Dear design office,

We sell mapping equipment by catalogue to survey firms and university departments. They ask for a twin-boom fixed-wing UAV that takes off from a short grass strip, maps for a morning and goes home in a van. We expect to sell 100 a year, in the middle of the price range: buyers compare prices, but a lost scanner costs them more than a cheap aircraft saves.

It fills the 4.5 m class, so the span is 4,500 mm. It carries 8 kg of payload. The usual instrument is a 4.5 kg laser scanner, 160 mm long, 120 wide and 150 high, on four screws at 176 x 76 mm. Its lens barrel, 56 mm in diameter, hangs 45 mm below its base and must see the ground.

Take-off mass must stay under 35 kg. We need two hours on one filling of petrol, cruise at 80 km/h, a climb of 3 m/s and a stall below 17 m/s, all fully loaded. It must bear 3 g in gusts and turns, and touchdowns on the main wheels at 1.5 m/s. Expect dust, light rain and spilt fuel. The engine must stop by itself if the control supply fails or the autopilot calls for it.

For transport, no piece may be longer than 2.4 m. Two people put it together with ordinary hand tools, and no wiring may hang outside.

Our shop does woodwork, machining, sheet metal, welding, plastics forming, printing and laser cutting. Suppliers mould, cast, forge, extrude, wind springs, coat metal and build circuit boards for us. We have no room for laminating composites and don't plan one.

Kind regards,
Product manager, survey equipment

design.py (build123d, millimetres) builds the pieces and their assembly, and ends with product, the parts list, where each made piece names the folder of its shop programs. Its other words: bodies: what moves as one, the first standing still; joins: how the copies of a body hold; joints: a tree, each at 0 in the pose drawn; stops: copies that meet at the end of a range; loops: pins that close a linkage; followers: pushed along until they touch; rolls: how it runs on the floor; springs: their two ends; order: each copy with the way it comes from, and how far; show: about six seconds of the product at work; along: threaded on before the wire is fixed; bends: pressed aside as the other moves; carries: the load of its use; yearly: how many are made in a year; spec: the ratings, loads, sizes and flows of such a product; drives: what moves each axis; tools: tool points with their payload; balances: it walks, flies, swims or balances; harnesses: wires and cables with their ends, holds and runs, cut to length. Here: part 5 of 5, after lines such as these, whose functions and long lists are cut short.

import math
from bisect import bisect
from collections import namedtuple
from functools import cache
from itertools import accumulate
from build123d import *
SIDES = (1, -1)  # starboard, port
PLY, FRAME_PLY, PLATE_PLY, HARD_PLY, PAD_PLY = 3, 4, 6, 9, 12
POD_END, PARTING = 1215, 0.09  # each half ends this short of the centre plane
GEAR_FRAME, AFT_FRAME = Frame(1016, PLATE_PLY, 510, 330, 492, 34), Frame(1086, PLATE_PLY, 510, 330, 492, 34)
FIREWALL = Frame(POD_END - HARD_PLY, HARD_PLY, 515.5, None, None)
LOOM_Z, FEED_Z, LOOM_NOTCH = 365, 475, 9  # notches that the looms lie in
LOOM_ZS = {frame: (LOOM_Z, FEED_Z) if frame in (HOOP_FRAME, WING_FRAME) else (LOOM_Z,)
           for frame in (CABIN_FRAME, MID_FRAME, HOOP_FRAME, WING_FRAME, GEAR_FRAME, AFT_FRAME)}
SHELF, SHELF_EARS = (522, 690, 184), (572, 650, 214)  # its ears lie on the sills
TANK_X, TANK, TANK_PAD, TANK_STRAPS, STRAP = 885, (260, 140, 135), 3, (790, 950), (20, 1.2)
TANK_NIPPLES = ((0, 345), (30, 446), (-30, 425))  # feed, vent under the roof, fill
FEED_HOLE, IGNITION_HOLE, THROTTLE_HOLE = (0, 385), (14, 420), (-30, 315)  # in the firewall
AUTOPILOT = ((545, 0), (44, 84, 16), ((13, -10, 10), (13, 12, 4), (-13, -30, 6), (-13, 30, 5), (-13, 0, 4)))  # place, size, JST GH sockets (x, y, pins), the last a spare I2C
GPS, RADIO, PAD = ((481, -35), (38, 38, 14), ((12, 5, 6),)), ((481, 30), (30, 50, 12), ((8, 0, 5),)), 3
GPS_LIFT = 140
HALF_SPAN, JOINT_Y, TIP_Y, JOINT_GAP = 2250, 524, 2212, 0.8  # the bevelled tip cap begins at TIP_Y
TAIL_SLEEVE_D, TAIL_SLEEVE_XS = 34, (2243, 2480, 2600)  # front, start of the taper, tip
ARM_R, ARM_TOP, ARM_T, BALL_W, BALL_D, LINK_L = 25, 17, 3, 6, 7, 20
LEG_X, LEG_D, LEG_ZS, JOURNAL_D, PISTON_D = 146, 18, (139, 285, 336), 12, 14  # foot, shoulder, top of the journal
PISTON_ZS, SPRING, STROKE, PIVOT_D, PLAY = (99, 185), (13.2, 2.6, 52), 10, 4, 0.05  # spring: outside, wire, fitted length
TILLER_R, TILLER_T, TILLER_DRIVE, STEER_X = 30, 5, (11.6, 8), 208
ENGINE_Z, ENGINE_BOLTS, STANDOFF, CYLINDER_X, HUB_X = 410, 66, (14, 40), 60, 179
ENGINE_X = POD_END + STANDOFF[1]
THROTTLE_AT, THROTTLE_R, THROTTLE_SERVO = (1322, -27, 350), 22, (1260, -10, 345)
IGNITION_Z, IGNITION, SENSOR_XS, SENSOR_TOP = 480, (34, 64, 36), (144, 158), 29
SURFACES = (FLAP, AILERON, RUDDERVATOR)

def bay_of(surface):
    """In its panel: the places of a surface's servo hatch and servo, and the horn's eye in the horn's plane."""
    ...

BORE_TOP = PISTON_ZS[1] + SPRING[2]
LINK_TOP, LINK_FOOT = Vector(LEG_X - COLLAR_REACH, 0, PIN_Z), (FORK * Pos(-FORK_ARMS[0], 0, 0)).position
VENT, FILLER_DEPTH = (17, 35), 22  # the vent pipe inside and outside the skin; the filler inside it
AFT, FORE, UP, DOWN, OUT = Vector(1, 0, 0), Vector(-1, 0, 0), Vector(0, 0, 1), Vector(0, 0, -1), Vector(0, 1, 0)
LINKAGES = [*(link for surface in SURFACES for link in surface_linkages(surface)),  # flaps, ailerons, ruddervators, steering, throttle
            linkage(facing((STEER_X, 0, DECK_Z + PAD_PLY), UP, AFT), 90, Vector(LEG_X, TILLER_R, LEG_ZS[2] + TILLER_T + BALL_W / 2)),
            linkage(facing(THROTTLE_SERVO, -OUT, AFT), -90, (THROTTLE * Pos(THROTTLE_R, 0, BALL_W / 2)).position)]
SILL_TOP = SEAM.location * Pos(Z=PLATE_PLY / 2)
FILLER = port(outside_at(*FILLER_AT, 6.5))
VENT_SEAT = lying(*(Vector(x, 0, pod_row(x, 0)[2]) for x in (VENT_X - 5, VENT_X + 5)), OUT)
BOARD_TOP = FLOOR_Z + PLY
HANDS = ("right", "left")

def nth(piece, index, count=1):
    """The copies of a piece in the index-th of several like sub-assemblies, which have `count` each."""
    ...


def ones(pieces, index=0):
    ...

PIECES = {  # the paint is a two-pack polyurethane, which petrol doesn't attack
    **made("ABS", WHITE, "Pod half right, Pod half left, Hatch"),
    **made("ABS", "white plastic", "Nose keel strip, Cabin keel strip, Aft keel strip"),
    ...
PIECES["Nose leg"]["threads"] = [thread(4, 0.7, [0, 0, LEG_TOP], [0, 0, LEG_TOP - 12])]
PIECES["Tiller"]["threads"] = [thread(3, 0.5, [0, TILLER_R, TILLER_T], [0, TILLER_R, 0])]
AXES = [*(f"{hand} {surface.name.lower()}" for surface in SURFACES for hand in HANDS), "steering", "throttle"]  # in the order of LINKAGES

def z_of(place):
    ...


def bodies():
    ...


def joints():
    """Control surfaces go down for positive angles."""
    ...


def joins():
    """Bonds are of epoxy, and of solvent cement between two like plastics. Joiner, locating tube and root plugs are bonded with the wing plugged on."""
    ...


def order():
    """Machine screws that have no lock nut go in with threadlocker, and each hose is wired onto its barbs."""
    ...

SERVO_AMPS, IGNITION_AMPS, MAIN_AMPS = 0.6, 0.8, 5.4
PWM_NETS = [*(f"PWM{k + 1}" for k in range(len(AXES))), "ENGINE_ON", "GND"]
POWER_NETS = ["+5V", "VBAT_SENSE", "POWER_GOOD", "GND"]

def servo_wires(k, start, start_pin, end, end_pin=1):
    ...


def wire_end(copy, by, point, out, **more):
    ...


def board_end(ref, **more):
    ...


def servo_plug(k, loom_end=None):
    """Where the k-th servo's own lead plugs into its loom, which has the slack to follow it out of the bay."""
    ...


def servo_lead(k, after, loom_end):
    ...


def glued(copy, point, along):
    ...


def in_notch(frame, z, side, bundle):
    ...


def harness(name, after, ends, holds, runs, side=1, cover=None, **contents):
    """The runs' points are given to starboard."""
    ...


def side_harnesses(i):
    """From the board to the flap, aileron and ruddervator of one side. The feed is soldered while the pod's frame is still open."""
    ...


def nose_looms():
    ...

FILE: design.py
def engine_harnesses():
    ignition_x, cap_x = POD_END + 13, ENGINE_X + CYLINDER_X - 22

    def way_aft(side, hole, bundle):
        return {**{f"tie{n}": in_notch(frame, LOOM_Z, side, bundle) for n, frame in enumerate(list(LOOM_ZS)[2:])},
                "wall": glued("Firewall-1", (POD_END - FIREWALL.t / 2, hole[0], hole[1] - 4.7 + bundle / 2), AFT)}

    yield harness(
        "Throttle loom", "@firewall", {"out": board_end("J7", fitted_in_place=True, after="@avionics"), "servo": servo_plug(7)}, way_aft(-1, THROTTLE_HOLE, 3.6),
        [["out", 115, (685, 66, 362), "tie0", 95, "tie1", 192, "tie2", 74, "tie3", 150, "wall", 42, "servo"]], -1, "twisted", wires=servo_wires(7, "out", 1, "servo"))
    yield harness(
        "Ignition cable", "@firewall",
        {"spark": board_end("J9", fitted_in_place=True, after="@avionics"),
         "ignition": wire_end("Ignition unit-1", "lead", (POD_END + 28, IGNITION_HOLE[0], IGNITION_Z - IGNITION[2] / 2), DOWN, row=OUT, pitch=1.8)}, way_aft(1, IGNITION_HOLE, 5.1),
        [["spark", 135, (690, 62, 378), "tie0", 92, "tie1", 189, "tie2", 71, "tie3", 155, "wall", 63, "ignition"]],
        cables=[{"kind": "2x0.34 screened cable", "d": 5.1, "from": "spark", "to": "ignition",
                 "cores": [["IGNITION", "1", "1", "red", IGNITION_AMPS], ["IGN_GND", "2", "2", "black", IGNITION_AMPS]]}])
    yield harness(
        "Crank sensor lead", "@engine",
        {"ignition": wire_end("Ignition unit-1", "lead", (POD_END + IGNITION[0], 0, IGNITION_Z - 10), AFT, row=OUT, pitch=1.4),
         "sensor": wire_end("Engine-1", "lead", (ENGINE_X + SENSOR_XS[0], 0, ENGINE_Z + SENSOR_TOP - 3), FORE, row=OUT, pitch=1.4)},
        {}, [["ignition", 160, (1320, 0, 458), "sensor"]],
        wires=[[net, f"ignition.{n}", f"sensor.{n}", f"AWG24 PTFE {colour}", 0.02] for n, (net, colour) in enumerate((("HALL", "white"), ("HALL_SUPPLY", "red"), ("GND", "black")), 1)])
    hose = [{"kind": "petrol hose", "d": 5, "from": "tank", "to": "nipple"}]
    tank = [wire_end("Fuel tank-1", "fitting", (TANK_X + TANK[0] / 2 + 12, y, z), AFT) for y, z in TANK_NIPPLES]
    yield harness(
        "Fuel feed", "@tank", {"tank": tank[0], "nipple": wire_end("Engine-1", "fitting", (ENGINE_X + CYLINDER_X - 26, 0, ENGINE_Z - 49), FORE)},
        {"wall": glued("Firewall-1", (POD_END - FIREWALL.t / 2, FEED_HOLE[0], FEED_HOLE[1] - 2.3), AFT)}, [["tank", 195, (1130, -10, 365), "wall", 85, "nipple"]], cables=hose)
    vent, filler = (wire_end(copy, "fitting", (seat * Pos(Z=-depth)).position, -z_of(seat))
                    for copy, seat, depth in (("Vent pipe-1", VENT_SEAT, VENT[0]), ("Filler valve-1", FILLER, FILLER_DEPTH)))
    yield harness(  # it rises above the tank, so that a full one doesn't drain
        "Fuel vent", "@tank", {"tank": tank[1], "nipple": vent}, {"crest": glued("Aft frame-1", (AFT_FRAME.x + AFT_FRAME.t / 2, 10, AFT_FRAME.ceiling - 2.7), AFT)},
        [["tank", 88, "crest", 230, (1135, 12, 450), (1148, 10, 365), "nipple"]], cables=hose)
    yield harness("Fuel filler", "@tank", {"tank": tank[2], "nipple": filler}, {},
                  [["tank", 245, (1056, -34, 450), (1019, -40, 470), (915, -50, 472), "nipple"]], cables=hose)
    for i, side in enumerate(SIDES):
        yield harness(
            f"{HANDS[i].title()} spark lead", "@engine",
            {"coil": wire_end("Ignition unit-1", "lead", (ignition_x, side * IGNITION[1] / 2, IGNITION_Z + 6), OUT * side), "cap": wire_end("Engine-1", "lead", (cap_x, side * 108, ENGINE_Z), FORE)},
            {}, [["coil", 145, (1240, 66, 472), (1256, 90, 428), "cap"]], side, cables=[{"kind": "screened silicone ignition cable", "d": 5, "from": "coil", "to": "cap", "amps": 0.05}])


def avionics_leads():
    def socket(copy, place, sockets, n=0):
        x, y, pins = sockets[n]
        return wire_end(copy, f"JST GH {pins}", (place * Pos(x, y)).position, UP, row=OUT, keyed="wired pin to pin, so it works either way round")

    pilot = [socket("Autopilot-1", Pos(*AUTOPILOT[0], BOARD_TOP + PAD + AUTOPILOT[1][2]), AUTOPILOT[2], n) for n in range(4)]
    receiver, radio = (socket(copy, Pos(*spot, BOARD_TOP + lift + size[2]), sockets)
                       for copy, lift, (spot, size, sockets) in (("Satellite receiver-1", GPS_LIFT, GPS), ("Radio-1", 0, RADIO)))
    taped = {"stand": {"by": "tape", "on": "Receiver stand-1", "at": (GPS[0][0] + 11, GPS[0][1], BOARD_TOP + 80), "along": UP}}
    for near, (name, far, nets, amps, *way) in zip(pilot, (
            ("Servo signal lead", board_end("J2"), PWM_NETS, 0.05, 85), ("Autopilot power lead", board_end("J3"), POWER_NETS, 0.5, 85),
            ("Satellite receiver lead", receiver, ["+5V", "TX>RX", "RX>TX", "SCL", "SDA", "GND"], 0.06, 80, "stand", 135, (512, -32, 455), (506, -30, 490)),
            ("Radio lead", radio, ["+5V", "TX>RX", "RX>TX", "SBUS", "GND"], 0.12, 60))):
        colours = ["red" if net == "+5V" else "black" if net == "GND" else "white" for net in nets]
        yield harness(name, "@avionics", {"autopilot": near, "unit": far}, taped if far is receiver else {}, [["autopilot", *way, "unit"]],
                      wires=[[net, f"autopilot.{n}", f"unit.{n}", f"AWG28 silicone {colour}", 0.01 if colour == "white" else amps] for n, (net, colour) in enumerate(zip(nets, colours), 1)])


def harnesses():
    return [*nose_looms(), *avionics_leads(), *engine_harnesses(), *side_harnesses(0), *side_harnesses(1),
            servo_lead(6, "@batteries", "Steering loom.servo"), servo_lead(7, "@firewall", "Throttle loom.servo")]


def lever_ratio(k):
    """How much a linkage multiplies its servo's torque."""
    return (bay_of(SURFACES[k // 2])[2][1] if k < 6 else (TILLER_R, THROTTLE_R)[k - 6]) / ARM_R


def controls(flap=0, roll=0, pitch=0, yaw=0):
    return {"right flap": flap, "left flap": flap, "right aileron": -roll, "left aileron": roll,
            "right ruddervator": -pitch - yaw, "left ruddervator": -pitch + yaw, "steering": -yaw}


SERVO_STALL, SERVO_STEADY, SERVO_SPEED = 2, 0.67, 375  # N m, N m, degrees a second

product = {
    "name": "Twin-boom pusher UAV with inverted V-tail, 4500 mm span",
    "yearly": 100,
    "pieces": PIECES,
    "bodies": bodies(),
    "joins": joins(),
    "joints": joints(),
    "loops": [{"between": ["drag link", "fork"], "at": LINK_FOOT, "axis": OUT},
              *({"between": [f"{name} rod", name], "at": link.far.position, "axis": z_of(link.servo)} for name, link in zip(AXES, LINKAGES))],
    "stops": [*({"joint": "suspension", "at": end, "between": ["Nose piston-1", "Stop pin-1"]} for end in (0, STROKE)),
              *({"joint": f"{hand} latch", "at": 0, "between": ones("Latch lever, Latch base", i)} for i, hand in enumerate(HANDS)),
              {"joint": "hatch", "at": 0, "between": ones("Hatch nose, Nose frame")}],
    "followers": [{"joint": f"{hand} bail", "between": ones("Latch bail, Latch catch", i) + nth("Catch screw", i, 2), "toward": 1} for i, hand in enumerate(HANDS)],
    "bends": [ones("Latch bail, Latch catch", i) for i in range(2)],

    "springs": [{"copy": "Nose spring-1", "from": ["steering", [LEG_X, 0, BORE_TOP]], "to": ["piston", [LEG_X, 0, PISTON_ZS[1]]]}],
    "drives": [{"joint": "propeller", "by": ["Engine-1", "Crankshaft-1"], "rated": 5, "peak": 5.6, "speed": 8500 * 6},
               *({"joint": name, "by": ones("Servo, Servo output", k), "rated": round(SERVO_STEADY * lever_ratio(k), 2),
                  "peak": round(SERVO_STALL * lever_ratio(k), 2), "speed": round(SERVO_SPEED / lever_ratio(k))} for k, name in enumerate(AXES))],
    "tools": [{"on": "Payload shelf-1", "at": (SILL_TOP * Pos((SHELF[0] + SHELF[1]) / 2, 0, FRAME_PLY)).position, "payload_kg": 8}],
    "rolls": {"along": FORE, "wheels": [["nose wheel", "Nose tyre-1"], ["right wheel", "Main tyre-1"], ["left wheel", "Main tyre-2"]]},
    # Loading: what lies on the payload tray, and half of what lies on the shelf, must come to about 4 to 6.25 kg, which balances at 35 to 21% of the
    # mean chord at any fuel level. Ballast bolted to the tray makes up a lighter payload, and keeps the nose down while the batteries are out.
    "balances": True,  # it flies; parked with neither payload nor ballast, it sits back on its tail beyond a slope of about 2 degrees
    "carries": [{"on": [board], "newtons": 80} for board in ones("Payload tray, Payload shelf")],
    "harnesses": harnesses(),
    "order": order(),
    "show": [
        {"move": {**controls(roll=20, yaw=25), "throttle": -30, "propeller": 360}, "seconds": 1},
        {"move": {**controls(roll=-20, yaw=-25), "propeller": 720}, "seconds": 1.2},
        {"move": {**controls(flap=35, pitch=-25), "suspension": 7, "propeller": 1080}, "seconds": 1.2},
        {"move": {**controls(flap=15), "suspension": 0, "throttle": 37, "propeller": 1440}, "seconds": 0.8},
        {"move": {**controls(flap=15, pitch=20), "roll": 1200, "propeller": 2880}, "seconds": 2, "steady": True}],
    "spec": {"size": [TAIL_SLEEVE_XS[2] + 15, 2 * HALF_SPAN, 895], "grams": 18100, "volts": 6.6},
}
